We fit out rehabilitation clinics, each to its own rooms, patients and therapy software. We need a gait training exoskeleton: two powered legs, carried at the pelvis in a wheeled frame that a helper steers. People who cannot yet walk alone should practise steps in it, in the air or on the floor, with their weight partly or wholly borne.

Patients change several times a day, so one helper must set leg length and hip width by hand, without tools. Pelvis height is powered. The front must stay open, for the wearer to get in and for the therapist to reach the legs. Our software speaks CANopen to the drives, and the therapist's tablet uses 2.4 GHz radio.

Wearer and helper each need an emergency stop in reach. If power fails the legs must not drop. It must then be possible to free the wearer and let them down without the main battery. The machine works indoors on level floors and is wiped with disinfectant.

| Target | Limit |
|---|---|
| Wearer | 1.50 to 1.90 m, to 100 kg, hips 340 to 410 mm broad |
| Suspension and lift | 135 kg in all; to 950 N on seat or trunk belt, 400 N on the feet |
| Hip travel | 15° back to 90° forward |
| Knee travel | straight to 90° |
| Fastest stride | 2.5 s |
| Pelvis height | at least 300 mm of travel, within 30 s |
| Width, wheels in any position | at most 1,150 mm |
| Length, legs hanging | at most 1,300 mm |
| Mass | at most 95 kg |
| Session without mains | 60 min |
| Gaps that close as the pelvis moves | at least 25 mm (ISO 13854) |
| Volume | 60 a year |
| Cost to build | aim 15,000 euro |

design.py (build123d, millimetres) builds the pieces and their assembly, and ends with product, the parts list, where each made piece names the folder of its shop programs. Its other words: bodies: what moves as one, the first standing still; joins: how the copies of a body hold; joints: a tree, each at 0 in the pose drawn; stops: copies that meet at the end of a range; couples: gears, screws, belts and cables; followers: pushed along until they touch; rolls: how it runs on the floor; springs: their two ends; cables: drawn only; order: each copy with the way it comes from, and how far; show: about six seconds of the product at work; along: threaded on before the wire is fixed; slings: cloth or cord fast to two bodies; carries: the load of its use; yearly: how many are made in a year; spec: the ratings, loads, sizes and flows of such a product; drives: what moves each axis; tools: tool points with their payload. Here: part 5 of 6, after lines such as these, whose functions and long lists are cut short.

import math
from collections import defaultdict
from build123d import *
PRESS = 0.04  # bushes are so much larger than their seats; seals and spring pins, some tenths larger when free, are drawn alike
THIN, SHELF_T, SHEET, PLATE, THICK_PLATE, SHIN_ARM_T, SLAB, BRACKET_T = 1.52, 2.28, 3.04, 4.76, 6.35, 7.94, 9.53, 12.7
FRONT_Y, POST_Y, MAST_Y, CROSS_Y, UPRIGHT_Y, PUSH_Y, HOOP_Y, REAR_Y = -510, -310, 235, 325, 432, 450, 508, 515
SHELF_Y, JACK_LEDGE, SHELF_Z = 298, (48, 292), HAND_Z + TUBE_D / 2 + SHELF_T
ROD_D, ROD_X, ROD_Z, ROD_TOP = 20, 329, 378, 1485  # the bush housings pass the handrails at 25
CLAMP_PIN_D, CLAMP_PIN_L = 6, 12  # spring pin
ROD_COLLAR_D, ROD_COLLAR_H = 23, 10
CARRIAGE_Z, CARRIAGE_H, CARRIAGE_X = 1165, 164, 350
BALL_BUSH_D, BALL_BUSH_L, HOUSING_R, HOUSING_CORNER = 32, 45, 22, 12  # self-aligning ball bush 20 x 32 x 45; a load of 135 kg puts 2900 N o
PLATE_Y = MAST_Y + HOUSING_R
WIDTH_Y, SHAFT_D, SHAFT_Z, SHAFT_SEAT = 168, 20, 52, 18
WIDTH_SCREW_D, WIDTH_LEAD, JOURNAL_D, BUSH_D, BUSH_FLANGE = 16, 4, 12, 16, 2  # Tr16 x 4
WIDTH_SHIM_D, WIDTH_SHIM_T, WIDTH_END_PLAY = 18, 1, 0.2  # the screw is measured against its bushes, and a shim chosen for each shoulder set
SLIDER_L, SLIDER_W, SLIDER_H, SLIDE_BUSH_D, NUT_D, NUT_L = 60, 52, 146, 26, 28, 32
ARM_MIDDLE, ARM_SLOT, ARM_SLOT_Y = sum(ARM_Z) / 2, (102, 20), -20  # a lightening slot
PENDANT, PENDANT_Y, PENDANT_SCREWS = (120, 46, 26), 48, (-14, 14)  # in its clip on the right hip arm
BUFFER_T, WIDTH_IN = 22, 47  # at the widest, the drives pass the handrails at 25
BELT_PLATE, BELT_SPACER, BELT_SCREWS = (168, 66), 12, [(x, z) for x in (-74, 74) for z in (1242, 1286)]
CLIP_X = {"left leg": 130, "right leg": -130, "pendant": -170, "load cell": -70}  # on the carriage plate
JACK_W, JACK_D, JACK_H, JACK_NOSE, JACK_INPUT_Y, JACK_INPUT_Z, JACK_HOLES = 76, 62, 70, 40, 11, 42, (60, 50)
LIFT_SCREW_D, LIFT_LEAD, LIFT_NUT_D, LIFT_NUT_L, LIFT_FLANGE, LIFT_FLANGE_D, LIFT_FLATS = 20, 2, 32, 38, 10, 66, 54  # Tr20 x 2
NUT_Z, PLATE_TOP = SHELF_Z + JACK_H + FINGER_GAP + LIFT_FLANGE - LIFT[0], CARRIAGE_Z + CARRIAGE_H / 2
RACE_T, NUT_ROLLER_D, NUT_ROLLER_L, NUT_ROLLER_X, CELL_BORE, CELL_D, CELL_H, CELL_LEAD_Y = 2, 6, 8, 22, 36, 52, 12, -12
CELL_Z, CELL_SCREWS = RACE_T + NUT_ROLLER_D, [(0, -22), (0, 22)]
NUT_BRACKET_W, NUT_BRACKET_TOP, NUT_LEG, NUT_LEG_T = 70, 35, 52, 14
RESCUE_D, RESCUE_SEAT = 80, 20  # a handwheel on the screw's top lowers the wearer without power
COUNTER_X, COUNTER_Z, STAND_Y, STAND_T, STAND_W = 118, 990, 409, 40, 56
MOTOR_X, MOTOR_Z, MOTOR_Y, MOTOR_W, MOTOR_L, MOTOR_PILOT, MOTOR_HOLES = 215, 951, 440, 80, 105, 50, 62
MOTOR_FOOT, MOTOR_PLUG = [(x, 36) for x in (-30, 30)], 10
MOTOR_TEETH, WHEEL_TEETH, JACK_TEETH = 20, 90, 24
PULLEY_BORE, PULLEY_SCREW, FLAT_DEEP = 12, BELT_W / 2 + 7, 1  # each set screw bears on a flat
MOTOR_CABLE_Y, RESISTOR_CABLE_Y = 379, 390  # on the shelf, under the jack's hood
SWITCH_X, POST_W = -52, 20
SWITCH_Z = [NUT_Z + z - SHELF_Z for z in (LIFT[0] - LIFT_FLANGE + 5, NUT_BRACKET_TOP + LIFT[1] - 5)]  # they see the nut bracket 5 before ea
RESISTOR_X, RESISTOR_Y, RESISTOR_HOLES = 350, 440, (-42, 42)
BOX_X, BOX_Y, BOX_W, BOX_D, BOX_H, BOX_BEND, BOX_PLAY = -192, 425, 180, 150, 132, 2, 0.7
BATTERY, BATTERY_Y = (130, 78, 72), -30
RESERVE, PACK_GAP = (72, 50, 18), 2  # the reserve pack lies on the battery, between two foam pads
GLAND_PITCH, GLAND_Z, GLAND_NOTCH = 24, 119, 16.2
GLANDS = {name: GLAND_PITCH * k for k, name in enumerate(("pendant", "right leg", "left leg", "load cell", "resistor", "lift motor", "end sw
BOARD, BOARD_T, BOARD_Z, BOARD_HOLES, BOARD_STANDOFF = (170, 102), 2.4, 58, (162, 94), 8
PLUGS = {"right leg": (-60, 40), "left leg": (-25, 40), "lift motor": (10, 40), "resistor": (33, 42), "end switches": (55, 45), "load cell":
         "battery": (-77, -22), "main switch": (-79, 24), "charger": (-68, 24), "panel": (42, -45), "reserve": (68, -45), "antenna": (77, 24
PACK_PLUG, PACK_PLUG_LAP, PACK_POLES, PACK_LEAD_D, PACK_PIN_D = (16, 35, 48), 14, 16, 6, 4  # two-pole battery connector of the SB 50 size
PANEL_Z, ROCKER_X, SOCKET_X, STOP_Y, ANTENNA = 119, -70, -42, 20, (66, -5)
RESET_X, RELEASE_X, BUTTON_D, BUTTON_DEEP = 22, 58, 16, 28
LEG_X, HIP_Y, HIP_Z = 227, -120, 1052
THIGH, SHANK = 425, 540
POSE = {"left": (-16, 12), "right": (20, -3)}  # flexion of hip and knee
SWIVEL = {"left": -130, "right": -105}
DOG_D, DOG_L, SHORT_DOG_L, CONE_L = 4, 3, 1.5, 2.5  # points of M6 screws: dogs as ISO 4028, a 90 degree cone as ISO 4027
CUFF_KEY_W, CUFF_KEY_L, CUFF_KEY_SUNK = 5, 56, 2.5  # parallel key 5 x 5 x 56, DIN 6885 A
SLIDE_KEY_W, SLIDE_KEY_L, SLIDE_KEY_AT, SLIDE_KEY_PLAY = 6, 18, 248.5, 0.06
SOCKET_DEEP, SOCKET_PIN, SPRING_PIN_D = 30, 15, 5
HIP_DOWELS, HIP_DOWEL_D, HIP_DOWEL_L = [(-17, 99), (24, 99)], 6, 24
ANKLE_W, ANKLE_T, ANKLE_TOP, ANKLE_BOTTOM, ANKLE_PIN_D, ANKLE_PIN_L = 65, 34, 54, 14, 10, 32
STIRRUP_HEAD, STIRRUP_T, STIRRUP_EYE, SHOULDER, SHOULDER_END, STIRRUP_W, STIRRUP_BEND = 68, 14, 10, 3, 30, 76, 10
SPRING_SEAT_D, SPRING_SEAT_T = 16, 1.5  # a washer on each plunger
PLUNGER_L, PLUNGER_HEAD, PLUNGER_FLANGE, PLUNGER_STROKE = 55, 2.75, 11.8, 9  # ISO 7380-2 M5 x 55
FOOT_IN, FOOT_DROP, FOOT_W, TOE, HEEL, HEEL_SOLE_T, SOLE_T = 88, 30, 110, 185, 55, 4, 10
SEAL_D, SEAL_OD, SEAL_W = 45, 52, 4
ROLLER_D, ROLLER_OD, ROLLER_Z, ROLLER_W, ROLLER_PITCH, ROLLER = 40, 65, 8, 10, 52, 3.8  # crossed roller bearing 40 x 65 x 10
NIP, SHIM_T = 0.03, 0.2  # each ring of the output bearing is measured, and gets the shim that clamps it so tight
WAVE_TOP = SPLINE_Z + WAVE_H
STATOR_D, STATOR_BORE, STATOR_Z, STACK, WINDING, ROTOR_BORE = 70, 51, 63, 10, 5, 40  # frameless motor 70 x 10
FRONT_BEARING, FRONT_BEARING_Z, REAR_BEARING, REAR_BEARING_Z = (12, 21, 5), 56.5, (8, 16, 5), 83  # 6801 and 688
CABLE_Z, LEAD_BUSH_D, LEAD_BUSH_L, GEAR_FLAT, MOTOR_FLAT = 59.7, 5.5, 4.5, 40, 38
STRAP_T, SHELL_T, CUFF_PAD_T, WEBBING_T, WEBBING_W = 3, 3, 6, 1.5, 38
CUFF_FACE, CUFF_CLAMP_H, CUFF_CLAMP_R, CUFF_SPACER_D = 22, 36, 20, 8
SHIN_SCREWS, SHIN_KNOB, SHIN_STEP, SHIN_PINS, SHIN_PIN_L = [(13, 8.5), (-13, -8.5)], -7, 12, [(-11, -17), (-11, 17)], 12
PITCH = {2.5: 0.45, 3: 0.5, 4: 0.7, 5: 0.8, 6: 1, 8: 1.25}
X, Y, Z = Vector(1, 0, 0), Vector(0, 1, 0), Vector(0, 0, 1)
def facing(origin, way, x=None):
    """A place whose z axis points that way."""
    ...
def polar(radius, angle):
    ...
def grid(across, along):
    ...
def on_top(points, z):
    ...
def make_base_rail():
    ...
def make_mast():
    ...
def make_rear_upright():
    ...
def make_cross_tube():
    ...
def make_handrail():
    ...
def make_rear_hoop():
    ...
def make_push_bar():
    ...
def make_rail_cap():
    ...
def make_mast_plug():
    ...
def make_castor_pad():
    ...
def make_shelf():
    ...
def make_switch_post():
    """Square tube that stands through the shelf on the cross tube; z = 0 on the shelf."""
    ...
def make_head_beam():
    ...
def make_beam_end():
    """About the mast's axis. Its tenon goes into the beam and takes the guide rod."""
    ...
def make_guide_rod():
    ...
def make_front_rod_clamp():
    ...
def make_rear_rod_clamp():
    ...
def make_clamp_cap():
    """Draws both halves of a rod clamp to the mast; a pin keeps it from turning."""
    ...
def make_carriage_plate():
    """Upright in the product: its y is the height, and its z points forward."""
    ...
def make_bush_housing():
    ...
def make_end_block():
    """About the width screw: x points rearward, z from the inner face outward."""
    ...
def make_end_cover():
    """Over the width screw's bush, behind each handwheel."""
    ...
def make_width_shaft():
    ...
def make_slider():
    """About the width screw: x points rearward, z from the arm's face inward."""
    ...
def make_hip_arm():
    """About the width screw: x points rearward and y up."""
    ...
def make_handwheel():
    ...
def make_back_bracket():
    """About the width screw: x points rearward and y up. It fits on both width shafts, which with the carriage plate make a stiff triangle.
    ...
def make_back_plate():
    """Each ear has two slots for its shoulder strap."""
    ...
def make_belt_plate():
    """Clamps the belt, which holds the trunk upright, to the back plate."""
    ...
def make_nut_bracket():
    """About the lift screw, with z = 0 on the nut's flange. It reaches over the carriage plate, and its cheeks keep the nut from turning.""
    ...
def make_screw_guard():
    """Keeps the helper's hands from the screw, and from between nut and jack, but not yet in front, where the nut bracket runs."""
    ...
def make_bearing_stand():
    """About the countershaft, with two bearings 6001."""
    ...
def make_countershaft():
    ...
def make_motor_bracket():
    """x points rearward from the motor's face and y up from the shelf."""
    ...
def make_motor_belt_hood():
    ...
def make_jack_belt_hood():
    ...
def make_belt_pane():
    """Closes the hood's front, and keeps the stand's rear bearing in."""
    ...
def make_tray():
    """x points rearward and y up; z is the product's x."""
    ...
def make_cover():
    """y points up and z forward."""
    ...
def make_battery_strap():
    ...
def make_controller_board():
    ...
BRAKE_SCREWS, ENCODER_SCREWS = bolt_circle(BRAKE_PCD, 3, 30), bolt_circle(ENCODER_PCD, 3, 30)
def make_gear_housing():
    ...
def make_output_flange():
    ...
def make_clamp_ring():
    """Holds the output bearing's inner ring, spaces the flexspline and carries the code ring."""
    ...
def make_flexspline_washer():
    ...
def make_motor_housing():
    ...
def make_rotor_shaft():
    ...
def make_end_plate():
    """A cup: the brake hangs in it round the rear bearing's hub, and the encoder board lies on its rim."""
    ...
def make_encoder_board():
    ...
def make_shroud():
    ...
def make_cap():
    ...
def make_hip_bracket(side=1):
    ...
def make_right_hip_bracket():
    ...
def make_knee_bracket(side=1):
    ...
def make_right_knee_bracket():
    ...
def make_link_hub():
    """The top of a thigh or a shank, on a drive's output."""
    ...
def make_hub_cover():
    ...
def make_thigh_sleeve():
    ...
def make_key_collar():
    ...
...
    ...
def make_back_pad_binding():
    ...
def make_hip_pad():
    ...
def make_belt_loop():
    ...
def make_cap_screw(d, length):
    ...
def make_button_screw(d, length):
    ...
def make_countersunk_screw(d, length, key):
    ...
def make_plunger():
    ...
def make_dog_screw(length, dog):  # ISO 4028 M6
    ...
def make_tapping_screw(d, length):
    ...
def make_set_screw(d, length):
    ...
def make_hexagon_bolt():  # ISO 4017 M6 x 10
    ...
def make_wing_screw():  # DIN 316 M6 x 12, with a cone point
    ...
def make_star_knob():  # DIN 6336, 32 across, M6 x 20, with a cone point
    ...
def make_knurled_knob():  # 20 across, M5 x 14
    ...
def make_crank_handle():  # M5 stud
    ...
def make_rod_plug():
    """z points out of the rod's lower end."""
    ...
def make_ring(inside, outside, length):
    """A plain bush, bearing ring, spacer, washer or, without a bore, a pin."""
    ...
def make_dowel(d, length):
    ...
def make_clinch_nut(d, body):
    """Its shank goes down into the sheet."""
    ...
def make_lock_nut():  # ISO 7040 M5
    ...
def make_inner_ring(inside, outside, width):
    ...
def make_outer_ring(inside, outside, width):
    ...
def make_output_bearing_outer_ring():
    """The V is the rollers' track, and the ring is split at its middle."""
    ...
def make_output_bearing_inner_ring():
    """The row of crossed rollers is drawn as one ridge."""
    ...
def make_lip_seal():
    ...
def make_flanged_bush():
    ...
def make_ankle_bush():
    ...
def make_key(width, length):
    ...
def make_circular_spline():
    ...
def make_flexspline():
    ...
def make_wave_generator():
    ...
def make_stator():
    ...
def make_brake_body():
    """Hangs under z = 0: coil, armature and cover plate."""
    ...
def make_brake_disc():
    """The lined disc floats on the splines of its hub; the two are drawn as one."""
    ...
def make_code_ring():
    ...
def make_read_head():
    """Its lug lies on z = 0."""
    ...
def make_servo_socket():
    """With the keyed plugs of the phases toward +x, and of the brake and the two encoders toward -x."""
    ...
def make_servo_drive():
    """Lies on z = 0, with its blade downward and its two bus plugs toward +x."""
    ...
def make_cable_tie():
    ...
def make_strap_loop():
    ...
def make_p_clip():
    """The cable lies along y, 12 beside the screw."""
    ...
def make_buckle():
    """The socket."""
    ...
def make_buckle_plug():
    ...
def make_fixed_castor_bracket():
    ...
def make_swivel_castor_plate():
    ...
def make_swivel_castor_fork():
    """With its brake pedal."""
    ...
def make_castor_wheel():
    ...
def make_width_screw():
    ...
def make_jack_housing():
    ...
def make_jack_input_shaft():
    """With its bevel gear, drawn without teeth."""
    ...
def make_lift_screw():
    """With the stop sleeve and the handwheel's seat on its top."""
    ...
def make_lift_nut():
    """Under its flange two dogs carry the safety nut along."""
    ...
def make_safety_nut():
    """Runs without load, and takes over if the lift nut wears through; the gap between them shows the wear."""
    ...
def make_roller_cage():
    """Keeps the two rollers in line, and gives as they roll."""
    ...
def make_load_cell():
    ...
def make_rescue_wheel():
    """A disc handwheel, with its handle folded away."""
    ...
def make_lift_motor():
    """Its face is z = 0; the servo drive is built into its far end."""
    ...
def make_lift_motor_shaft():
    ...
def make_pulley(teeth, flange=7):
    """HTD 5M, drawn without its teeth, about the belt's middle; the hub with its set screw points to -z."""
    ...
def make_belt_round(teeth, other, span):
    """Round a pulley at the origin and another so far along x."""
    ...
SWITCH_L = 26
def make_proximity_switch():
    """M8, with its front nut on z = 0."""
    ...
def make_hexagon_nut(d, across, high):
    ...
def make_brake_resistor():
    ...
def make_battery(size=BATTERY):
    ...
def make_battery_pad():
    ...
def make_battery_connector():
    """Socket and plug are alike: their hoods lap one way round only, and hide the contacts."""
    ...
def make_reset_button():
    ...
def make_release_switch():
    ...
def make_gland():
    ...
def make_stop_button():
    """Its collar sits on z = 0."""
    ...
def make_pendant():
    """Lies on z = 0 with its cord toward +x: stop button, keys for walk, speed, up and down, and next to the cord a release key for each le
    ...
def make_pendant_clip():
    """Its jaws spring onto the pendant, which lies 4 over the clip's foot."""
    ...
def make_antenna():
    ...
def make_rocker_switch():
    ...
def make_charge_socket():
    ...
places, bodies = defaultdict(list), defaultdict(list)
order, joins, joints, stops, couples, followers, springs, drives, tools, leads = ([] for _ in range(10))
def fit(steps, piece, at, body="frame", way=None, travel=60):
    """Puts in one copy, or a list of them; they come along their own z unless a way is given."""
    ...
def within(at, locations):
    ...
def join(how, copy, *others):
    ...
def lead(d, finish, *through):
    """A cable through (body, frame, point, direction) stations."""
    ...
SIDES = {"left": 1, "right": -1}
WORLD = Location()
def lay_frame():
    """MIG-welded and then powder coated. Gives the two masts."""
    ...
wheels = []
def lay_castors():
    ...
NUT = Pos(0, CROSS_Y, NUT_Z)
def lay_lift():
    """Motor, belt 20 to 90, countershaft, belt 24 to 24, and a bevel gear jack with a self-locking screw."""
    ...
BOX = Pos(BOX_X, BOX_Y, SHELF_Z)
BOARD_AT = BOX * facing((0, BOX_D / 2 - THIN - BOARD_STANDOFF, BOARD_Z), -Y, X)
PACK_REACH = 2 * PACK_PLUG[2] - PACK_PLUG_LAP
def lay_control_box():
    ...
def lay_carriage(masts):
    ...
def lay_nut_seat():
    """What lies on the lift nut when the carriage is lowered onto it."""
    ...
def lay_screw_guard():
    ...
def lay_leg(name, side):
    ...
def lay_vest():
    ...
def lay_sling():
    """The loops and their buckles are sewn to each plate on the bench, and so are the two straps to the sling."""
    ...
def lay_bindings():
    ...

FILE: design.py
def lay_pendant():
    """Beside the wearer's right hand; it pulls out of its clip, for the wearer or the therapist to hold."""
    hip, at = "right hip", facing((-LEG_X, PENDANT_Y, CARRIAGE_Z + ARM_MIDDLE), -X, Y)
    clip = fit(order, "Pendant clip", at, hip)
    fit(order, "Button screw M4x8", within(at, on_top([(0, y) for y in PENDANT_SCREWS], 1.5)), hip)
    at *= Pos(-36, 0, 4)
    join("clamp", clip, fit(order, "Pendant", at, hip))
    x, end, middle = CLIP_X["pendant"] - 12, PENDANT[0] / 2, PENDANT[2] / 2
    lead(6, "yellow plastic", *to_carriage("pendant"), ("carriage", WORLD, (x - 40, 170, PLATE_TOP + 30), (-0.6, -1, 0)), (hip, at, (end + 40, -45, middle), Y), (hip, at, (end, 0, middle), -X))  # a coiled cord, 1500 drawn out


def from_box(name, aside=0):
    """A cable's first stations: its plug on the controller board, and its gland."""
    x, front, z = GLANDS[name] + aside, -BOX_D / 2, GLAND_Z
    u, v = PLUGS[name]
    over_pack = [("frame", BOX, (u - 4, 26, 66), Z), ("frame", BOX, (u - 40, -18, 102), (-1, -0.2, 0))] * (v < 0)
    return [("frame", BOARD_AT, (u, v, BOARD_T), Z), *over_pack, ("frame", BOX, (x, front + 12, z), -Y), ("frame", BOX, (x, front - 26, z), -Y)]


def to_carriage(name):
    """From the box, in a loop that gives the lift its travel, through a clip on the carriage plate."""
    gland, side = BOX_X + GLANDS[name], math.copysign(1, CLIP_X[name])
    x, z = CLIP_X[name] + side * 12, PLATE_TOP + 6
    return [*from_box(name), ("frame", WORLD, (gland, BOX_Y - BOX_D / 2 - 56, SHELF_Z + GLAND_Z + 32), Z), ("frame", WORLD, (gland + 10, 340, 1190), (0.2, 0.5, 1)),
            ("carriage", WORLD, (x - 50, 400, z), (1, -0.2, 0.1)), ("carriage", WORLD, (x, PLATE_Y + 24, z), -Y), ("carriage", WORLD, (x, PLATE_Y - 6, z), -Y)]


def lay_shelf_cables():
    def on_shelf(*through):
        return [("frame", Pos(0, 0, SHELF_Z), p, way) for p, way in through]

    lead(7, "black rubber", *from_box("lift motor"), *on_shelf(((-144, 298, 80), -Z), ((-124, 324, 14), (1, 0.8, -0.7)), ((-90, 340, 4), X), ((-70, 340, 4), X), ((-49, 361, 4), Y), ((-28, MOTOR_CABLE_Y, 4), X), ((140, MOTOR_CABLE_Y, 4), X), ((161, 358, 4), -Y),
                                                                     ((161, 322, 20), (0, -1, 0.7)), ((188, 300, MOTOR_Z - SHELF_Z), X), ((MOTOR_X, MOTOR_Y - MOTOR_L - MOTOR_PLUG, MOTOR_Z - SHELF_Z), Y)))
    lead(5, "blue plastic", *from_box("resistor"), *on_shelf(((-168, 300, 80), -Z), ((-150, 330, 10), (1, 0.8, -0.6)), ((-114, 346.5, 3), X), ((-78, 346.5, 3), X), ((-58, 366, 3), Y), ((-34, RESISTOR_CABLE_Y, 3), X), ((146, RESISTOR_CABLE_Y, 3), X), ((169, 367, 3), -Y),
                                                           ((169, 336, 3), -Y), ((193, 314, 3), X), ((300, 322, 28), (1, 0.3, 0.3)), ((RESISTOR_X, RESISTOR_Y - 36, 28), Y)))
    tail, (low, high) = SWITCH_X - SWITCH_L, SWITCH_Z
    lead(3.5, "black rubber", *from_box("end switches", -1.9), *on_shelf(((-111, 304, low + 14), (1, 0, -1)), ((-96, 312, low), (0.3, 1, 0)), ((tail, CROSS_Y, low), X)))
    lead(3.5, "black rubber", *from_box("end switches", 1.9), *on_shelf(((tail - 38, 302, GLAND_Z + 40), (0.1, 0, 1)), ((tail - 20, CROSS_Y, high - 30), Z), ((tail, CROSS_Y, high), X)))
    middle = CELL_Z + CELL_H / 2
    lead(4, "grey plastic", *to_carriage("load cell"), ("carriage", NUT, (-68, -92, -14), (0.4, 0, 1)), ("carriage", NUT, (-47, CELL_LEAD_Y - 12, middle), Y),
         ("carriage", NUT, (-NUT_BRACKET_W / 2, CELL_LEAD_Y, middle), X), ("carriage", NUT, (-24, CELL_LEAD_Y, middle), X))
    top, roof, (x, y) = THIN + BATTERY[2], BOX_H + BOX_PLAY + THIN, PLUGS["battery"]
    for finish, pole in (("red plastic", 1), ("black plastic", -1)):
        ahead = -58 + 4 * pole
        lead(PACK_LEAD_D, finish, ("frame", BOX, (x + 36, ahead - 4, top), Z), ("frame", BOX, (x + 18, ahead - 2, top + 20), -X), ("frame", BOX, (x, ahead, top), -Z),
             ("frame", BOARD_AT, (x, y + pole * PACK_POLES / 2, BOARD_T + PACK_REACH), -Z))
    x, y = PLUGS["main switch"]
    for side in (-1, 1):
        lead(1.8, "red plastic", ("frame", BOX, (ROCKER_X + side * 3, BOX_D / 2 - 17.1, PANEL_Z), -Y), ("frame", BOX, (x + side * 2, 38, 100), -Z), ("frame", BOARD_AT, (x + side * 1.25, y, BOARD_T), -Z))
    lead(3.5, "black rubber", ("frame", BOX, (SOCKET_X, BOX_D / 2 - 13, PANEL_Z), -Y), ("frame", BOX, (SOCKET_X - 2, 30, 94), (-0.4, 0, -1)), ("frame", BOARD_AT, (*PLUGS["charger"], BOARD_T), -Z))
    x, y = PLUGS["panel"]
    for start, side in ((RESET_X, -1), (RELEASE_X, 1)):
        lead(3.5, "grey plastic", ("frame", BOX, (start, BOX_D / 2 - BUTTON_DEEP, PANEL_Z), -Y), ("frame", BOX, (x + 6 + side * 3, 24, 80), -Z), ("frame", BOARD_AT, (x + side * 4, y, BOARD_T), -Z))
    x, y = PLUGS["reserve"]
    for finish, pole in (("red plastic", -2), ("black plastic", 2)):
        lead(1.8, finish, ("frame", BOX, (RESERVE[0] / 2, BATTERY_Y + 20 - pole, top + 11), X), ("frame", BOX, (72 + pole, 16, top + 4), (0.3, 0.6, -1)), ("frame", BOARD_AT, (x + pole, y, BOARD_T), -Z))
    lead(4, "yellow plastic", ("frame", BOX, (0, STOP_Y, roof - 47), -Z), ("frame", BOX, (14, STOP_Y - 2, 74), X), ("frame", BOX, (PLUGS["stop button"][0], STOP_Y - 2, 48), -Z), ("frame", BOARD_AT, (*PLUGS["stop button"], BOARD_T), -Z))
    lead(1.2, "grey plastic", ("frame", BOX, (*ANTENNA, roof - 9), -Z), ("frame", BOARD_AT, (*PLUGS["antenna"], BOARD_T), -Z))


# One stride. The foot stands flat while the frame rolls on by a pace at a time; then it rolls over its toe, and swings.
# In the swing hip and knee lift the toe clear, even where a stiff calf has pulled the foot down to its stop
WALK_LIFT, STRIDE_TIME, SOLE_GAP, STEP_AHEAD, PACE, FLAT_PACES = -61, 3, 3, 190, 47.5, 8
TOE_OFF = (14, 8, 0)  # how far the floor still holds the toe up, as the heel rises
SWING = [(24, 69), (35, 75), (42, 67), (42, 49), (32, 27)]  # flexion of hip and knee
SOLE_DROP, HEEL_END = FOOT_DROP + PLATE + THICK_PLATE + HEEL_SOLE_T, STIRRUP_W / 2


def reach(ahead, down, end=Vector()):
    """The flexion of hip and knee that brings the ankle, or a point so far forward and up from it, to that place from the hip."""
    length, offset = math.hypot(SHANK - end.Y, end.X), math.degrees(math.atan2(end.X, SHANK - end.Y))
    bend = math.degrees(math.acos((ahead ** 2 + down ** 2 - THIGH ** 2 - length ** 2) / (2 * THIGH * length)))
    along_thigh, behind_thigh = polar(length, bend)
    return math.degrees(math.atan2(ahead, down) + math.atan2(behind_thigh, THIGH + along_thigh)), bend + offset


WALK_H = HIP_Z + WALK_LIFT - SOLE_GAP
STRIDE = [*(reach(STEP_AHEAD - k * PACE, WALK_H - SOLE_DROP) for k in range(FLAT_PACES)),
          *(reach(STEP_AHEAD + TOE - k * PACE, WALK_H, Vector(TOE, -SOLE_DROP).rotate(Axis.Z, angle)) for k, angle in enumerate(TOE_OFF, FLAT_PACES)), *SWING]


def leg_pose(name, hip, knee, lift):
    """The springs hold the foot square to the shank, and only the floor turns it, by its toe or its heel."""
    lean = knee - hip
    height = HIP_Z + lift - SOLE_GAP - polar(THIGH, hip)[0] - polar(SHANK, lean)[0]
    toe, heel = (math.degrees(math.asin(min(height / math.hypot(end, SOLE_DROP), 1)) - math.atan2(SOLE_DROP, end)) for end in (TOE, HEEL_END))
    return {f"{name} hip": round(hip - POSE[name][0], 1), f"{name} knee": round(knee - POSE[name][1], 1), f"{name} ankle": round(lean - min(max(lean, -heel), toe), 1)}


def walk():
    count, show = len(STRIDE), []
    for k in range(2 * count + 1):
        lift = WALK_LIFT + 2.5 * max(count - k, 0)
        legs = {**leg_pose("right", *STRIDE[k % count], lift), **leg_pose("left", *STRIDE[(k + count // 2) % count], lift)}
        show.append({"move": {**legs, "roll": k * PACE, "lift": lift}, "seconds": STRIDE_TIME / count, "steady": True})
    return [{"move": {**show[0]["move"], "width": 900, **{f"{name} swivel": -angle for name, angle in SWIVEL.items()}}, "seconds": 1.5}, *show[1:]]


MASTS = lay_frame()
lay_castors()
lay_lift()
lay_control_box()
lay_nut_seat()
lay_carriage(MASTS)
lay_screw_guard()
for leg_name, leg_side in SIDES.items():
    lay_leg(leg_name, leg_side)
lay_vest()
lay_sling()
lay_bindings()
lay_pendant()
lay_shelf_cables()

if __name__ == "__main__":
    def copies(name, piece):
        return [at * piece for at in places[name]]

    assembly = Compound(children=[
        *copies("Base rail", make_base_rail()),  # Base rail
        *copies("Rail cap", make_rail_cap()),  # Rail cap
        *copies("Castor pad", make_castor_pad()),  # Castor pad
        *copies("Mast", make_mast()),  # Mast
        *copies("Mast plug", make_mast_plug()),  # Mast plug
        *copies("Handrail", make_handrail()),  # Handrail
        *copies("Rear upright", make_rear_upright()),  # Rear upright
        *copies("Rear hoop", make_rear_hoop()),  # Rear hoop
        *copies("Cross tube", make_cross_tube()),  # Cross tube
        *copies("Push bar", make_push_bar()),  # Push bar
        *copies("Shelf", make_shelf()),  # Shelf
        *copies("Clinch nut M4", make_clinch_nut(4, 7.9)),  # Clinch nut M4
        *copies("Switch post", make_switch_post()),  # Switch post
        *copies("Fixed castor bracket", make_fixed_castor_bracket()),  # Fixed castor bracket
        *copies("Fixed castor wheel", make_castor_wheel()),  # Fixed castor wheel
        *copies("Swivel castor plate", make_swivel_castor_plate()),  # Swivel castor plate
        *copies("Swivel castor fork", make_swivel_castor_fork()),  # Swivel castor fork
        *copies("Swivel castor wheel", make_castor_wheel()),  # Swivel castor wheel
        *copies("Serrated washer M6", make_ring(6.4, 11, 0.7)),  # Serrated washer M6
        *copies("Hexagon bolt M6x10", make_hexagon_bolt()),  # Hexagon bolt M6x10
        *copies("Jack housing", make_jack_housing()),  # Jack housing
        *copies("Lift screw", make_lift_screw()),  # Lift screw
        *copies("Jack input shaft", make_jack_input_shaft()),  # Jack input shaft
        *copies("Lift nut", make_lift_nut()),  # Lift nut
        *copies("Safety nut", make_safety_nut()),  # Safety nut
        *copies("Cap screw M6x14", make_cap_screw(6, 14)),  # Cap screw M6x14
        *copies("Bearing stand", make_bearing_stand()),  # Bearing stand
        *copies("Bearing 6001 inner ring", make_inner_ring(12, 28, 8)),  # Bearing 6001 inner ring
        *copies("Bearing 6001 outer ring", make_outer_ring(12, 28, 8)),  # Bearing 6001 outer ring
        *copies("Countershaft", make_countershaft()),  # Countershaft
        *copies("Large washer M6", make_ring(6.4, 18, 1.6)),  # Large washer M6
        *copies("Motor bracket", make_motor_bracket()),  # Motor bracket
        *copies("Clinch nut M5", make_clinch_nut(5, 8.7)),  # Clinch nut M5
        *copies("Lift motor", make_lift_motor()),  # Lift motor
        *copies("Lift motor shaft", make_lift_motor_shaft()),  # Lift motor shaft
        *copies("Cap screw M5x12", make_cap_screw(5, 12)),  # Cap screw M5x12
        *copies("Large washer M5", make_ring(5.3, 15, 1)),  # Large washer M5
        *copies("Cap screw M5x10", make_cap_screw(5, 10)),  # Cap screw M5x10
        *copies("Belt pane", make_belt_pane()),  # Belt pane
        *copies("Button screw M4x10", make_button_screw(4, 10)),  # Button screw M4x10
        *copies("Pulley 24 teeth", make_pulley(JACK_TEETH)),  # Pulley 24 teeth
        *copies("Plain pulley 24 teeth", make_pulley(JACK_TEETH, flange=0)),  # Plain pulley 24 teeth
        *copies("Set screw M5x6", make_set_screw(5, 6)),  # Set screw M5x6
        *copies("Pulley 90 teeth", make_pulley(WHEEL_TEETH)),  # Pulley 90 teeth
        *copies("Pulley 20 teeth", make_pulley(MOTOR_TEETH)),  # Pulley 20 teeth
        *copies("Jack belt", make_belt_round(JACK_TEETH, JACK_TEETH, math.hypot(COUNTER_X, COUNTER_Z - SHELF_Z - JACK_INPUT_Z))),  # Jack belt
        *copies("Motor belt", make_belt_round(WHEEL_TEETH, MOTOR_TEETH, math.hypot(MOTOR_X - COUNTER_X, MOTOR_Z - COUNTER_Z))),  # Motor belt
        *copies("Motor belt hood", make_motor_belt_hood()),  # Motor belt hood
        *copies("Button screw M4x6", make_button_screw(4, 6)),  # Button screw M4x6
        *copies("Jack belt hood", make_jack_belt_hood()),  # Jack belt hood
        *copies("Proximity switch", make_proximity_switch()),  # Proximity switch
        *copies("Thin nut M8x1", make_hexagon_nut(8, 13, 4)),  # Thin nut M8x1
        *copies("Brake resistor", make_brake_resistor()),  # Brake resistor
        *copies("Tray", make_tray()),  # Tray
        *copies("Standoff M3x8", make_hexagon_nut(3, 5.5, BOARD_STANDOFF)),  # Standoff M3x8
        *copies("Button screw M3x5", make_button_screw(3, 5)),  # Button screw M3x5
        *copies("Button screw M3x6", make_button_screw(3, 6)),  # Button screw M3x6
        *copies("Controller board", make_controller_board()),  # Controller board
        *copies("Cable gland", make_gland()),  # Cable gland
        *copies("Gland nut", make_hexagon_nut(16, 19, 5)),  # Gland nut
        *copies("Main switch", make_rocker_switch()),  # Main switch
        *copies("Charge socket", make_charge_socket()),  # Charge socket
        *copies("Reset button", make_reset_button()),  # Reset button
        *copies("Release switch", make_release_switch()),  # Release switch
        *copies("Switch nut", make_ring(BUTTON_D, 19.5, 4)),  # Switch nut
        *copies("Battery", make_battery()),  # Battery
        *copies("Battery socket", make_battery_connector()),  # Battery socket
        *copies("Battery plug", make_battery_connector()),  # Battery plug
        *copies("Reserve pack", make_battery(RESERVE)),  # Reserve pack
        *copies("Battery pad", make_battery_pad()),  # Battery pad
        *copies("Battery strap", make_battery_strap()),  # Battery strap
        *copies("Button screw M4x8", make_button_screw(4, 8)),  # Button screw M4x8
        *copies("Cover", make_cover()),  # Cover
        *copies("Stop button", make_stop_button()),  # Stop button
        *copies("Stop button nut", make_ring(22, 29, 6)),  # Stop button nut
        *copies("Antenna", make_antenna()),  # Antenna
        *copies("Pendant clip", make_pendant_clip()),  # Pendant clip
        *copies("Pendant", make_pendant()),  # Pendant
        *copies("Width screw", make_width_screw()),  # Width screw
        *copies("Back bracket", make_back_bracket()),  # Back bracket
        *copies("Width shaft", make_width_shaft()),  # Width shaft
        *copies("Slider", make_slider()),  # Slider
        *copies("Slide bush", make_ring(SHAFT_D + 0.05, SLIDE_BUSH_D + PRESS, SLIDER_L / 2)),  # Slide bush
        *copies("Width nut", make_ring(WIDTH_SCREW_D + 0.1, NUT_D, NUT_L)),  # Width nut
        *copies("Set screw M6x12", make_set_screw(6, 12)),  # Set screw M6x12
        *copies("Hip arm", make_hip_arm()),  # Hip arm
        *copies("Hip dowel", make_dowel(HIP_DOWEL_D, HIP_DOWEL_L)),  # Hip dowel
        *copies("Cap screw M8x30", make_cap_screw(8, 30)),  # Cap screw M8x30
        *copies("Width shim", make_ring(JOURNAL_D + 0.1, WIDTH_SHIM_D, WIDTH_SHIM_T)),  # Width shim
        *copies("End block", make_end_block()),  # End block

        *copies("Flanged bush", make_flanged_bush()),  # Flanged bush
        *copies("Buffer", make_ring(SHAFT_D + 0.2, 32, BUFFER_T)),  # Buffer
        *copies("Carriage plate", make_carriage_plate()),  # Carriage plate
        *copies("Bush housing", make_bush_housing()),  # Bush housing
        *copies("Ball bush", make_ring(ROD_D + 0.02, BALL_BUSH_D, BALL_BUSH_L)),  # Ball bush
        *copies("Large washer M4", make_ring(4.3, 12, 1)),  # Large washer M4
        *copies("Cap screw M5x16", make_cap_screw(5, 16)),  # Cap screw M5x16
        *copies("Cap screw M6x20", make_cap_screw(6, 20)),  # Cap screw M6x20
        *copies("Handwheel", make_handwheel()),  # Handwheel
        *copies("Crank handle", make_crank_handle()),  # Crank handle
        *copies("Cable clip", make_p_clip()),  # Cable clip
        *copies("Guide rod", make_guide_rod()),  # Guide rod
        *copies("Head beam", make_head_beam()),  # Head beam
        *copies("Beam end", make_beam_end()),  # Beam end
        *copies("Button screw M5x12", make_button_screw(5, 12)),  # Button screw M5x12
        *copies("Cap screw M8x35", make_cap_screw(8, 35)),  # Cap screw M8x35
        *copies("Rear rod clamp", make_rear_rod_clamp()),  # Rear rod clamp
        *copies("Front rod clamp", make_front_rod_clamp()),  # Front rod clamp
        *copies("Cap screw M5x30", make_cap_screw(5, 30)),  # Cap screw M5x30
        *copies("Clamp pin", make_ring(3.6, CLAMP_PIN_D + PRESS, CLAMP_PIN_L)),  # Clamp pin
        *copies("Rod plug", make_rod_plug()),  # Rod plug
        *copies("Clamp cap", make_clamp_cap()),  # Clamp cap
        *copies("Cap screw M4x14", make_cap_screw(4, 14)),  # Cap screw M4x14
        *copies("Rod collar", make_ring(ROD_D + 0.1, ROD_COLLAR_D, ROD_COLLAR_H)),  # Rod collar
        *copies("End cover", make_end_cover()),  # End cover
        *copies("Nut bracket", make_nut_bracket()),  # Nut bracket
        *copies("Nut washer", make_ring(LIFT_NUT_D + 0.2, CELL_D + 1, RACE_T)),  # Nut washer
        *copies("Roller cage", make_roller_cage()),  # Roller cage
        *copies("Nut roller", make_ring(0, NUT_ROLLER_D, NUT_ROLLER_L)),  # Nut roller
        *copies("Load cell", make_load_cell()),  # Load cell
        *copies("Cap screw M4x20", make_cap_screw(4, 20)),  # Cap screw M4x20
        *copies("Countersunk screw M6x20", make_countersunk_screw(6, 20, 4)),  # Countersunk screw M6x20
        *copies("Rescue wheel", make_rescue_wheel()),  # Rescue wheel
        *copies("Screw guard", make_screw_guard()),  # Screw guard
        *copies("Gear housing", make_gear_housing()),  # Gear housing
        *copies("Output bearing outer ring", make_output_bearing_outer_ring()),  # Output bearing outer ring
        *copies("Output bearing inner ring", make_output_bearing_inner_ring()),  # Output bearing inner ring
        *copies("Hip bracket", make_hip_bracket()),  # Hip bracket
        *copies("Right hip bracket", make_right_hip_bracket()),  # Right hip bracket
        *copies("Lip seal", make_lip_seal()),  # Lip seal
        *copies("Outer shim", make_ring(59, ROLLER_OD - 0.2, SHIM_T)),  # Outer shim
        *copies("Inner shim", make_ring(ROLLER_D + 0.1, SEAL_D - 0.5, SHIM_T)),  # Inner shim
        *copies("Cap screw M3x12", make_cap_screw(3, 12)),  # Cap screw M3x12
        *copies("Output flange", make_output_flange()),  # Output flange
        *copies("Dowel", make_ring(0, 3, 8)),  # Dowel
        *copies("Clamp ring", make_clamp_ring()),  # Clamp ring
        *copies("Code ring", make_code_ring()),  # Code ring
        *copies("Read head", make_read_head()),  # Read head
        *copies("Circular spline", make_circular_spline()),  # Circular spline
        *copies("Flexspline", make_flexspline()),  # Flexspline
        *copies("Cap screw M3x14", make_cap_screw(3, 14)),  # Cap screw M3x14
        *copies("Flexspline washer", make_flexspline_washer()),  # Flexspline washer
        *copies("Motor housing", make_motor_housing()),  # Motor housing
        *copies("Lead bush", make_ring(3.7, LEAD_BUSH_D - 0.05, LEAD_BUSH_L)),  # Lead bush
        *copies("Bearing 6801 outer ring", make_outer_ring(*FRONT_BEARING)),  # Bearing 6801 outer ring
        *copies("Bearing 6801 inner ring", make_inner_ring(*FRONT_BEARING)),  # Bearing 6801 inner ring
        *copies("Stator", make_stator()),  # Stator
        *copies("Rotor shaft", make_rotor_shaft()),  # Rotor shaft
        *copies("Rotor", make_ring(ROTOR_BORE, STATOR_BORE - 1.2, STACK)),  # Rotor
        *copies("Encoder magnet", make_ring(0, 6, 2.5)),  # Encoder magnet
        *copies("Key", make_key(3, 8)),  # Key
        *copies("Rotor spacer", make_ring(FRONT_BEARING[0] + 0.1, 15, FRONT_BEARING_Z - WAVE_TOP)),  # Rotor spacer
        *copies("Wave generator", make_wave_generator()),  # Wave generator
        *copies("Shaft end washer", make_ring(3.2, 14, 1.5)),  # Shaft end washer
        *copies("Cap screw M3x8", make_cap_screw(3, 8)),  # Cap screw M3x8
        *copies("Bearing 688 outer ring", make_outer_ring(*REAR_BEARING)),  # Bearing 688 outer ring
        *copies("Bearing 688 inner ring", make_inner_ring(*REAR_BEARING)),  # Bearing 688 inner ring
        *copies("End plate", make_end_plate()),  # End plate
        *copies("Cap screw M3x45", make_cap_screw(3, 45)),  # Cap screw M3x45
        *copies("Encoder board", make_encoder_board()),  # Encoder board
        *copies("Cap screw M2.5x6", make_cap_screw(2.5, 6)),  # Cap screw M2.5x6
        *copies("Button screw M2.5x6", make_button_screw(2.5, 6)),  # Button screw M2.5x6
        *copies("Servo socket", make_servo_socket()),  # Servo socket
        *copies("Cap", make_cap()),  # Cap
        *copies("Shroud", make_shroud()),  # Shroud
        *copies("Tapping screw 3.5x13", make_tapping_screw(3.5, 13)),  # Tapping screw 3.5x13
        *copies("Servo drive", make_servo_drive()),  # Servo drive
        *copies("Tapping screw 2.9x9.5", make_tapping_screw(2.9, 9.5)),  # Tapping screw 2.9x9.5
        *copies("Cap screw M6x25", make_cap_screw(6, 25)),  # Cap screw M6x25
        *copies("Hip pad", make_hip_pad()),  # Hip pad
        *copies("Thigh sleeve", make_thigh_sleeve()),  # Thigh sleeve
        *copies("Slide key", make_key(SLIDE_KEY_W, SLIDE_KEY_L)),  # Slide key
        *copies("Key collar", make_key_collar()),  # Key collar
        *copies("Cuff clamp", make_cuff_clamp()),  # Cuff clamp
        *copies("Link hub", make_link_hub()),  # Link hub
        *copies("Cuff key", make_key(CUFF_KEY_W, CUFF_KEY_L)),  # Cuff key
        *copies("Dog screw M6x8", make_dog_screw(8, SHORT_DOG_L)),  # Dog screw M6x8
        *copies("Dog screw M6x10", make_dog_screw(10, DOG_L)),  # Dog screw M6x10
        *copies("Hub cover", make_hub_cover()),  # Hub cover
        *copies("Wing screw", make_wing_screw()),  # Wing screw
        *copies("Knee bracket", make_knee_bracket()),  # Knee bracket
        *copies("Right knee bracket", make_right_knee_bracket()),  # Right knee bracket
        *copies("Brake body", make_brake_body()),  # Brake body
        *copies("Brake disc", make_brake_disc()),  # Brake disc
        *copies("Thigh rod", make_thigh_rod()),  # Thigh rod
        *copies("Spring pin", make_ring(3, SPRING_PIN_D + PRESS, 28)),  # Spring pin
        *copies("Shank sleeve", make_shank_sleeve()),  # Shank sleeve
        *copies("Star knob", make_star_knob()),  # Star knob
        *copies("Ankle block", make_ankle_block()),  # Ankle block
        *copies("Shank rod", make_shank_rod()),  # Shank rod
        *copies("Ankle spring", make_ankle_spring()),  # Ankle spring
        *copies("Plunger", make_plunger()),  # Plunger
        *copies("Spring seat", make_ring(5.3, SPRING_SEAT_D, SPRING_SEAT_T)),  # Spring seat
        *copies("Stirrup", make_stirrup()),  # Stirrup
        *copies("Ankle bush", make_ankle_bush()),  # Ankle bush
        *copies("Foot plate", make_foot_plate()),  # Foot plate
        *copies("Countersunk screw M4x10", make_countersunk_screw(4, 10, 2.5)),  # Countersunk screw M4x10
        *copies("Heel sole", make_heel_sole()),  # Heel sole
        *copies("Fore sole", make_fore_sole()),  # Fore sole
        *copies("Toe strap", make_toe_strap()),  # Toe strap
        *copies("Ankle wing", make_ankle_wing()),  # Ankle wing
        *copies("Toe flap", make_toe_flap()),  # Toe flap
        *copies("Heel strap", make_heel_strap()),  # Heel strap
        *copies("Instep strap", make_instep_strap()),  # Instep strap
        *copies("Ankle pin", make_ring(0, ANKLE_PIN_D, ANKLE_PIN_L)),  # Ankle pin
        *copies("Thigh strap", make_thigh_strap()),  # Thigh strap
        *copies("Cuff spacer", make_ring(4.3, CUFF_SPACER_D, STRAP_T)),  # Cuff spacer
        *copies("Thigh side shell", make_thigh_side_shell()),  # Thigh side shell
        *copies("Washer M4", make_ring(4.3, 9, 0.8)),  # Washer M4
        *copies("Button screw M4x12", make_button_screw(4, 12)),  # Button screw M4x12
        *copies("Thigh side pad", make_thigh_side_pad()),  # Thigh side pad
        *copies("Thigh flap", make_thigh_flap()),  # Thigh flap
        *copies("Thigh front shell", make_thigh_front_shell()),  # Thigh front shell
        *copies("Thigh front pad", make_thigh_front_pad()),  # Thigh front pad
        *copies("Knee strap", make_knee_strap()),  # Knee strap
        *copies("Knee shell", make_knee_shell()),  # Knee shell
        *copies("Knee side pad", make_knee_side_pad()),  # Knee side pad
        *copies("Knee flap", make_knee_flap()),  # Knee flap
        *copies("Knee inner pad", make_knee_inner_pad()),  # Knee inner pad
        *copies("Shin arm", make_shin_arm()),  # Shin arm
        *copies("Button screw M4x16", make_button_screw(4, 16)),  # Button screw M4x16
        *copies("Shin pin", make_ring(2.4, 4 + PRESS, SHIN_PIN_L)),  # Shin pin
        *copies("Shin plate", make_shin_plate()),  # Shin plate
        *copies("Shin strap", make_shin_strap()),  # Shin strap
        *copies("Shin shell", make_shin_shell()),  # Shin shell
        *copies("Knurled knob", make_knurled_knob()),  # Knurled knob
        *copies("Shin pad", make_shin_pad()),  # Shin pad
        *copies("Shin flap", make_shin_flap()),  # Shin flap
        *copies("Strap loop", make_strap_loop()),  # Strap loop
        *copies("Cable tie", make_cable_tie()),  # Cable tie
        *copies("Back plate", make_back_plate()),  # Back plate
        *copies("Back pad", make_back_pad()),  # Back pad
        *copies("Belt", make_belt()),  # Belt
        *copies("Belt spacer", make_ring(5.3, 10, BELT_SPACER)),  # Belt spacer
        *copies("Belt plate", make_belt_plate()),  # Belt plate
        *copies("Button screw M5x25", make_button_screw(5, 25)),  # Button screw M5x25
        *copies("Lock nut M5", make_lock_nut()),  # Lock nut M5
        *copies("Belt pad", make_belt_pad()),  # Belt pad
        *copies("Belt flap", make_belt_flap()),  # Belt flap
        *copies("Belt loop", make_belt_loop()),  # Belt loop
        *copies("Belt tab", make_belt_tab()),  # Belt tab
        *copies("Pad loop", make_pad_loop()),  # Pad loop
        *copies("Seat sling", make_seat_sling()),  # Seat sling
        *copies("Groin strap", make_groin_strap()),  # Groin strap
        *copies("Seat strap", make_seat_strap()),  # Seat strap
        *copies("Sling plate", make_sling_plate()),  # Sling plate
        *copies("Sling loop", make_sling_loop()),  # Sling loop
        *copies("Sling buckle", make_buckle()),  # Sling buckle
        *copies("Sling buckle plug", make_buckle_plug()),  # Sling buckle plug
        *copies("Shoulder pad", make_shoulder_pad()),  # Shoulder pad
        *copies("Shoulder webbing", make_shoulder_webbing()),  # Shoulder webbing
        *copies("Left side webbing", make_left_side_webbing()),  # Left side webbing
        *copies("Buckle", make_buckle()),  # Buckle
        *copies("Buckle plug", make_buckle_plug()),  # Buckle plug
        *copies("Buckle tab", make_buckle_tab()),  # Buckle tab
        *copies("Keeper", make_keeper()),  # Keeper
        *copies("Right side webbing", make_right_side_webbing()),  # Right side webbing
        *copies("Thigh side pad binding", make_binding("Thigh side pad")),  # Thigh side pad binding
        *copies("Thigh front pad binding", make_binding("Thigh front pad")),  # Thigh front pad binding
        *copies("Knee inner pad binding", make_binding("Knee inner pad")),  # Knee inner pad binding
        *copies("Shin pad binding", make_binding("Shin pad")),  # Shin pad binding
        *copies("Belt pad binding", make_binding("Belt pad")),  # Belt pad binding
        *copies("Shoulder pad binding", make_binding("Shoulder pad")),  # Shoulder pad binding
        *copies("Thigh strap binding", make_binding("Thigh strap")),  # Thigh strap binding
        *copies("Thigh flap binding", make_binding("Thigh flap")),  # Thigh flap binding
        *copies("Knee strap binding", make_binding("Knee strap")),  # Knee strap binding
        *copies("Knee flap binding", make_binding("Knee flap")),  # Knee flap binding
        *copies("Shin strap binding", make_binding("Shin strap")),  # Shin strap binding
        *copies("Shin flap binding", make_binding("Shin flap")),  # Shin flap binding
        *copies("Toe flap binding", make_binding("Toe flap")),  # Toe flap binding
        *copies("Instep strap binding", make_binding("Instep strap")),  # Instep strap binding
        *copies("Heel strap binding", make_binding("Heel strap")),  # Heel strap binding
        *copies("Belt binding", make_binding("Belt")),  # Belt binding
        *copies("Belt flap binding", make_binding("Belt flap")),  # Belt flap binding
        *copies("Belt tab binding", make_binding("Belt tab")),  # Belt tab binding
        *copies("Back pad binding", make_back_pad_binding()),  # Back pad binding
    ])

COPPER, FRAME_PAINT, BLACK, WHITE = "#c98d74 paint", "#c6c6cd paint", "#26262b paint", "#e9eaee plastic"
STRAP_GREY, PAD_GREY, BINDING_GREY, WEBBING = "#8e8e96 fabric", "#9da0a8 fabric", "#3c3d42 fabric", "#1c1c20 fabric"
S235, AL6061, AL7075, AL5052 = "mild steel S235", "aluminium 6061-T6", "aluminium 7075-T6", "aluminium 5052-H32"


def made(material, finish, *names, **more):
    return {name: {"folder": name.lower().replace(" ", "_"), "material": material, "finish": finish, **more} for name in names}


def bought(what, material, finish, grams, **more):
    return {"bought": what, "material": material, "finish": finish, "grams": grams, **more}


def thread(d, start, end, male=False, pitch=None):
    return {"male": male, "d": d, "pitch": pitch or PITCH[d], "from": list(start), "to": list(end)}


def threads(d, points, start, end):
    return [thread(d, (x, y, start), (x, y, end)) for x, y in points]


STANDARDS = {"Cap screw": "ISO4762", "Button screw": "ISO7380", "Set screw": "ISO4026", "Countersunk screw": "ISO10642", "Hexagon bolt": "ISO4017", "Tapping screw": "TAPPING", "Thin nut": "ISO4035",
             "Lock nut": "ISO7040", "Clinch nut": "CLINCH", "Washer": "ISO7089"}
GEAR_SET = "strain wave reducer, high-torque cup component set 20, 100 to 1, 52 N m, 107 peak"
JOINT_MOTOR = "frameless torque motor 70 x 10, bore 40, 0.75 N m, wound for 24 V, 14 A, 3500 rpm"
OUTPUT_BEARING = "crossed roller bearing 40 x 65 x 10, split outer ring, 10.6 kN"
JOINT_BRAKE = "slim spring-applied brake 1.2 N m, 24 V 10 W, held at 3 W, D-bore 10, 56 x 14.5"
JOINT_ENCODER = "absolute magnetic ring encoder 57 x 13, 17 bit, with radial read head"
SERVO = "plug-in servo drive 18 to 36 V, 15 A, 30 A peak, CANopen, with logic supply, two encoder inputs, brake output with external release, heat sink and socket"
JACK = "lead screw jack with bevel gearbox 1 to 1, Tr20 x 2, flange nut and safety nut, 5 kN"
WIDTH_SET = "lead screw Tr16 x 4, right and left hand, with two bronze nuts"
BUCKLE = "strap buckle with side release and adjuster, for webbing 38 wide"
SLING_BUCKLE = "load-bearing harness buckle with side release and adjuster, for webbing 38 wide, 4 kN"
PACK_CONNECTOR = "keyed two-pole power connector with hooded spring contacts, SB 50 size, 120 A peak, a pair for circuit board and 10 mm2 leads"
LIFT_MOTOR = "brushless servo motor 24 V 250 W, 1.2 N m, 2000 rpm, 80 frame, with CAN drive and encoder"
FIXED_CASTOR, SWIVEL_CASTOR = "fixed castor, polyurethane 110 x 32, plate 95 x 68, 130 kg", "swivel castor with foot brake, polyurethane 110 x 32, plate 95 x 68, 130 kg"
HUB_THREAD = [thread(5, (0, 12, -PULLEY_SCREW), (0, 6, -PULLEY_SCREW))]
BUTTON_THREAD = [thread(BUTTON_D, (0, 0, 0), (0, 0, -10), True, 1)]

product = {
    "name": "Gait training exoskeleton on a wheeled frame",
    "yearly": 60,
    "pieces": {
        **made(S235, FRAME_PAINT, "Base rail", "Rail cap", "Castor pad", "Mast", "Mast plug", "Handrail", "Rear upright", "Rear hoop", "Cross tube", "Push bar", "Shelf", "Switch post"),
        **made("aluminium 6063-T6", COPPER, "Head beam"),
        **made(AL6061, COPPER, "Beam end", "Front rod clamp", "Rear rod clamp", "Clamp cap", "Handwheel", "Cuff clamp", "Thigh sleeve", "Key collar", "Shank sleeve", "Shin arm"),
        **made(AL7075, COPPER, "Gear housing", "Hip bracket", "Right hip bracket", "Knee bracket", "Right knee bracket", "Link hub", "Ankle block", "Stirrup"),
        **made(AL5052, COPPER, "Hub cover", "Shin plate"),
        **made(AL6061, BLACK, "Carriage plate", "Bush housing", "End block", "End cover", "Slider", "Hip arm", "Sling plate", "Back bracket", "Nut bracket", "Bearing stand", "Foot plate"),
        **made(AL6061, "aluminium", "Motor housing", "End plate"),
        **made(AL5052, "#dcdde0 paint", "Back plate", "Belt plate", "Tray", "Cover", "Battery strap"),
        **made(S235, "#4a4a50 paint", "Motor bracket"),
        **made("hardened shaft steel", "chrome", "Guide rod", "Width shaft"),
        **made("stainless steel 304", "stainless steel", "Flexspline washer"),
        **made("alloy steel 42CrMo4", "chrome", "Thigh rod", "Shank rod"),  # quenched and tempered as bought
        **made("alloy steel 42CrMo4", "blackened steel", "Output flange", "Clamp ring", "Rotor shaft", "Countershaft"),
        **made("spring steel", "steel", "Ankle spring"),
        **made("PA12", COPPER, "Shroud"),
        **made("PA12", "#cfd0d6 paint", "Cap"),
        **made("PA12", BLACK, "Motor belt hood", "Jack belt hood"),
        **made("acrylic", "clear", "Belt pane"),
        **made("PC", "clear", "Screw guard"),
        **made("FR4", "green", "Controller board", "Encoder board"),
        **made(AL6061, "#e9eaee paint", "Thigh side shell", "Knee shell", "Shin shell"),
        **made("ABS", WHITE, "Thigh front shell"),
        **made("rubber", "black rubber", "Fore sole", "Heel sole"),
        **made("foam", "black", "Battery pad", "Roller cage"),
        **made("fabric", STRAP_GREY, "Thigh strap", "Knee strap", "Shin strap", "Belt", "Ankle wing", "Heel strap"),
        **made("fabric", PAD_GREY, "Thigh flap", "Knee flap", "Shin flap", "Toe flap", "Belt flap", "Belt tab", "Instep strap", "Thigh side pad", "Thigh front pad", "Knee side pad", "Knee inner pad", "Shin pad", "Belt pad", "Back pad", "Hip pad", "Shoulder pad"),
        **made("fabric", WEBBING, "Toe strap", "Belt loop", "Pad loop", "Seat sling", "Groin strap", "Seat strap", "Sling loop", "Shoulder webbing", "Buckle tab", "Keeper", "Left side webbing", "Right side webbing"),
        **{name: {"bought": f"{standard} {name.split()[-1]}"} for name in places for kind, standard in STANDARDS.items() if name.startswith(kind)},
        **{f"Bearing {size} {ring} ring": {"bought": f"BEARING {size}"} for size in (6001, 6801, 688) for ring in ("inner", "outer")},
        "Cuff key": bought("parallel key DIN6885 A 5 x 5 x 56, steel C45", "steel C45", "steel", 10.8),
        "Slide key": bought("parallel key DIN6885 A 6 x 6 x 18, steel C45", "steel C45", "steel", 4.7),
        **{f"Dog screw M6x{length}": bought(f"set screw M6 x {length} with dog point 4 x {dog}, ISO 4028, 45H", "steel", "blackened steel", grams, threads=[thread(6, (0, 0, 0), (0, 0, dog - length), True)])
           for length, dog, grams in ((8, SHORT_DOG_L, 1.2), (10, DOG_L, 1.5))},
        "Dowel": {"bought": "ISO2338 3x8"},
        "Hip dowel": {"bought": "ISO2338 6x24"},
        "Ankle pin": {"bought": "ISO2338 10x32"},
        "Shin pin": bought("spring pin 4 x 12, ISO 8752", "spring steel", "blackened steel", 0.75),
        "Clamp pin": bought("spring pin 6 x 12, ISO 8752", "spring steel", "blackened steel", 1.7),
        "Serrated washer M6": bought("serrated lock washer 6.4 x 11 x 0.7, DIN 6798 A", "spring steel", "zinc steel", 0.3),
        **{f"Large washer M{d}": bought(f"large washer ISO7093 M{d}, {3 * d} x {thick}", "steel", "zinc steel", grams) for d, thick, grams in ((4, 1, 0.8), (5, 1, 1.2), (6, 1.6, 2.8))},
        "Plunger": bought("flanged button screw M5 x 55, ISO 7380-2, 10.9", "steel", "blackened steel", 9.3, threads=[thread(5, (0, 0, -PLUNGER_L / 2), (0, 0, -PLUNGER_L), True)]),
        "Spring seat": bought("plain washer 5.3 x 16 x 1.5", "steel", "zinc steel", 2.1),
        "Strap loop": bought("welded loop for 85 mm strap, half-round wire 2.5 x 2", "stainless steel", "stainless steel", 7.5),
        "Cuff spacer": bought("aluminium spacer 4.3 x 8 x 3", "aluminium", "aluminium", 0.3),
        "Belt spacer": bought("aluminium spacer 5.3 x 10 x 12", "aluminium", "aluminium", 1.8),
        "Spring pin": bought("spring pin 5 x 28, ISO 8752", "spring steel", "blackened steel", 2.7),
        "Key": bought("parallel key 3 x 3 x 8, DIN 6885 A", "steel C45", "steel", 0.5),
        "Shaft end washer": bought("shaft end washer 3.2 x 14 x 1.5", "steel", "zinc steel", 1.7),
        "Rotor spacer": bought("spacer ring 12 x 15 x 2", "steel", "steel", 1),
        "Outer shim": bought("shim ring 59 x 65, from a set 0.15 to 0.35 in steps of 0.025", "spring steel", "steel", 0.9),
        "Inner shim": bought("shim ring 40 x 44.5, from a set 0.15 to 0.35 in steps of 0.025", "spring steel", "steel", 0.5),
        "Standoff M3x8": bought("hexagon standoff M3 x 8, tapped through", "brass", "nickel", 1.3, threads=threads(3, [(0, 0)], 0, BOARD_STANDOFF)),
        "Wing screw": bought("wing screw M6 x 12 with cone point, DIN 316", "steel", "blackened steel", 12, threads=[thread(6, (0, 0, 0), (0, 0, CONE_L - 12), True)]),
        "Star knob": bought("star knob 32, M6x20 stud with cone point, DIN 6336", "PA6", "black plastic", 16, threads=[thread(6, (0, 0, 0), (0, 0, CONE_L - 20), True)]),
        "Knurled knob": bought("knurled knob 20, M5x14 stud", "PA6", "black plastic", 7.5, threads=[thread(5, (0, 0, 0), (0, 0, -14), True)]),
        "Crank handle": bought("revolving handle 13 x 23, M5 stud", "PA6", "black plastic", 7, threads=[thread(5, (0, 0, 0), (0, 0, -10), True)]),
        "Fixed castor bracket": bought(FIXED_CASTOR, "zinc steel", "zinc steel", 370),
        "Fixed castor wheel": bought(FIXED_CASTOR, "polyurethane on nylon", "#4b4f5a plastic", 260),
        "Swivel castor plate": bought(SWIVEL_CASTOR, "zinc steel", "zinc steel", 270),
        "Swivel castor fork": bought(SWIVEL_CASTOR, "zinc steel", "zinc steel", 430),
        "Swivel castor wheel": bought(SWIVEL_CASTOR, "polyurethane on nylon", "#4b4f5a plastic", 260),
        "Ball bush": bought("self-aligning high-load linear ball bush 20 x 32 x 45, 4000 N", "bearing steel", "ground steel", 70),
        "Slide bush": bought("sintered bush 20 x 26 x 30", "sintered bronze", "bronze", 44),
        "Flanged bush": bought("sintered flanged bush 12 x 16 x 22, flange 22 x 2", "sintered bronze", "bronze", 15),
        "Ankle bush": bought("PTFE-lined collar bush, bore 10, outside 12, 9 long, collar 18 x 1", "steel, PTFE lined", "bronze", 3.4),
        "Rod plug": bought("push-in end plug for tube 20 x 5", "HDPE", "black plastic", 1.5),
        "Rod collar": bought("spacer sleeve 20.1 x 23 x 10", "stainless steel", "stainless steel", 7.8),
        "Buffer": bought("rubber buffer ring 20 x 32 x 22", "rubber", "black rubber", 13),
        "Width screw": bought(WIDTH_SET, "steel C45", "steel", 800),
        "Width nut": bought(WIDTH_SET, "bronze", "bronze", 115),
        "Width shim": bought("shim ring 12 x 18, from a set 0.5 to 1.5 in steps of 0.1", "spring steel", "steel", 1.1),
        "Jack housing": bought(JACK, "aluminium", "#4a4a50 paint", 1100, threads=threads(6, grid(*JACK_HOLES), 0, 14)),
        "Jack input shaft": bought(JACK, "steel C45", "steel", 68),
        "Lift screw": bought(JACK, "steel C45", "steel", 1279),
        "Lift nut": bought(JACK, "bronze", "bronze", 405),
        "Safety nut": bought(JACK, "bronze", "bronze", 98),
        "Nut washer": bought("hardened thrust washer 32 x 53 x 2", "bearing steel", "ground steel", 22),
        "Nut roller": bought("cylindrical roller 6 x 8, DIN 5402", "bearing steel", "ground steel", 1.8),
        "Load cell": bought("ring load cell 36 x 52 x 12, 5 kN, hardened face, with amplifier 5 V", "stainless steel", "stainless steel", 85, threads=threads(4, CELL_SCREWS, CELL_H, CELL_H - 7)),
        "Rescue wheel": bought("disc handwheel 80 with fold-away handle, bore 12", "PA6", "black plastic", 90, threads=[thread(5, (0, 13, RESCUE_SEAT / 2), (0, 6, RESCUE_SEAT / 2))]),
        "Lift motor": bought(LIFT_MOTOR, "aluminium", "#55555a paint", 2300, threads=threads(5, grid(MOTOR_HOLES, MOTOR_HOLES), 0, -12)),
        "Lift motor shaft": bought(LIFT_MOTOR, "steel C45", "steel", 62),
        "Pulley 20 teeth": bought("timing pulley HTD 5M, 20 teeth, 15 mm belt, bore 12", "aluminium", BLACK, 45, threads=HUB_THREAD),
        "Pulley 24 teeth": bought("timing pulley HTD 5M, 24 teeth, 15 mm belt, bore 12", "aluminium", BLACK, 60, threads=HUB_THREAD),
        "Plain pulley 24 teeth": bought("timing pulley HTD 5M, 24 teeth, 15 mm belt, bore 12, without flanges", "aluminium", BLACK, 55, threads=HUB_THREAD),
        "Pulley 90 teeth": bought("timing pulley HTD 5M, 90 teeth, 15 mm belt, bore 12", "aluminium", "#55555f paint", 450, threads=HUB_THREAD),
        "Jack belt": bought("timing belt HTD 5M, 15 wide, endless, 370 long", "rubber", "black rubber", 22),
        "Motor belt": bought("timing belt HTD 5M, 15 wide, endless, 515 long", "rubber", "black rubber", 30),
        "Proximity switch": bought("inductive proximity switch M8 x 1, 10 to 30 V, PNP, break contact, range 4 mm for all metals", "brass", "nickel", 15, threads=[thread(8, (0, 0, 0), (0, 0, -SWITCH_L), True, 1)]),
        "Brake resistor": bought("brake resistor 10 ohm 60 W, aluminium housed, with thermal cut-out contact 70 C", "aluminium", BLACK, 260),
        "Battery": bought("lithium-ion battery pack 25.2 V 12 Ah, 60 A, 100 A peak, with protection board, 60 A fuse and thermistor", "PVC sleeve", "blue plastic", 1450),
        "Reserve pack": bought("lithium-ion battery pack 25.2 V 0.6 Ah, 3 A, with protection board and thermistor", "PVC sleeve", "blue plastic", 115),
        "Battery socket": bought(PACK_CONNECTOR, "PC", "red plastic", 34),
        "Battery plug": bought(PACK_CONNECTOR, "PC", "red plastic", 34),
        "Reset button": bought("push button 16 mm, 1 NO, 30 V DC 3 A", "PA6", "blue plastic", 10, threads=BUTTON_THREAD),
        "Release switch": bought("selector switch 16 mm, two positions, 1 NO and 1 NC, 30 V DC 3 A", "PA6", "yellow plastic", 12, threads=BUTTON_THREAD),
        "Switch nut": bought("fixing ring M16 x 1", "PA6", "black plastic", 0.5, threads=[thread(BUTTON_D, (0, 0, 0), (0, 0, 4), False, 1)]),
        "Cable gland": bought("cable gland M16 x 1.5, for 4 to 8 mm", "PA6", "grey plastic", 7, threads=[thread(16, (0, 0, 0), (0, 0, -8), True, 1.5)]),
        "Gland nut": bought("gland lock nut M16 x 1.5", "PA6", "grey plastic", 1.5, threads=[thread(16, (0, 0, 0), (0, 0, 5), False, 1.5)]),
        "Main switch": bought("rocker switch 21 x 15, 30 V DC 3 A", "PA6", "black plastic", 5),
        "Charge socket": {"bought": "JACK 5.5x2.1"},
        "Stop button": bought("emergency stop button 22 mm, 40 mm head, twist release, 2 NC", "PA6", "red plastic", 60, threads=[thread(22, (0, 0, 0), (0, 0, -12), True, 1.5)]),
        "Stop button nut": bought("fixing ring M22 x 1.5", "PA6", "black plastic", 2, threads=[thread(22, (0, 0, 0), (0, 0, 6), False, 1.5)]),
        "Antenna": bought("dome antenna 2.4 GHz, M8 x 1 stud, with U.FL lead", "ABS", "black plastic", 12, threads=[thread(8, (0, 0, 0), (0, 0, -9), True, 1)]),
        "Pendant": bought("hand pendant with emergency stop, 2 NC, four keys, two spring-return release keys 30 V DC 2 A, and coiled cord", "ABS", "#3a3a40 plastic", 135),
        "Pendant clip": bought("spring clip for a hand pendant 46 wide", "acetal (POM)", "black plastic", 11),
        "Lead bush": bought("silicone grommet sleeve 3.7 x 5.5 x 4.5", "silicone", "black rubber", 0.08),
        "Cable clip": bought("nylon P-clip for 8 mm cable", "PA6", "black plastic", 1),
        "Cable tie": bought("hook-and-loop cable tie 20 wide", "fabric", WEBBING, 2),
        **{f"{name} binding": bought(f"woven binding tape, {round(length, -1):.0f} cut for the {name.lower()}", "fabric", BINDING_GREY, round(length / 300, 1)) for name, length in BINDINGS.items()},
        "Buckle": bought(BUCKLE, "acetal (POM)", "black plastic", 8),
        "Buckle plug": bought(BUCKLE, "acetal (POM)", "black plastic", 7),
        "Sling buckle": bought(SLING_BUCKLE, "aluminium", BLACK, 16),
        "Sling buckle plug": bought(SLING_BUCKLE, "aluminium", BLACK, 14),
        "Output bearing outer ring": bought(OUTPUT_BEARING, "bearing steel", "ground steel", 92.7),
        "Output bearing inner ring": bought(OUTPUT_BEARING, "bearing steel", "ground steel", 67.3),
        "Lip seal": bought("shaft seal 45 x 52 x 4, NBR", "rubber NBR", "black rubber", 3),
        "Circular spline": bought(GEAR_SET, "cast iron", "grey steel", 130),
        "Flexspline": bought(GEAR_SET, "alloy steel", "bright steel", 56),
        "Wave generator": bought(GEAR_SET, "bearing steel", "bright steel", 84),
        "Stator": bought(JOINT_MOTOR, "laminated steel with copper windings", "copper", 195),
        "Rotor": bought(JOINT_MOTOR, "steel ring with neodymium magnets", "nickel", 71.6),
        "Encoder magnet": bought("encoder magnet 6 x 2.5, diametric", "neodymium", "nickel", 0.5),
        "Brake body": bought(JOINT_BRAKE, "steel", "zinc steel", 155, threads=threads(2.5, BRAKE_SCREWS, 0, -5)),
        "Brake disc": bought(JOINT_BRAKE, "steel hub with linings", "black", 16),
        "Code ring": bought(JOINT_ENCODER, "aluminium with a bonded ferrite band", "black", 20),
        "Read head": bought(JOINT_ENCODER, "PA6", "black plastic", 2),
        "Servo drive": bought(SERVO, "aluminium", BLACK, 60),
        "Servo socket": bought(SERVO, "PA6", "black plastic", 7),
    },
    "bodies": bodies,
    "joins": joins,
    "joints": joints,
    "stops": stops,
    "couples": couples,
    "followers": followers,
    "springs": springs,
    "slings": [[strap, "right hip", "left hip"] for strap in ("Groin strap-1", "Seat strap-1")],
    "drives": drives,
    "tools": tools,
    "rolls": {"along": [0, -1, 0], "wheels": wheels},  # a helper pushes it; the rear castors' pedals are drawn as part of their forks
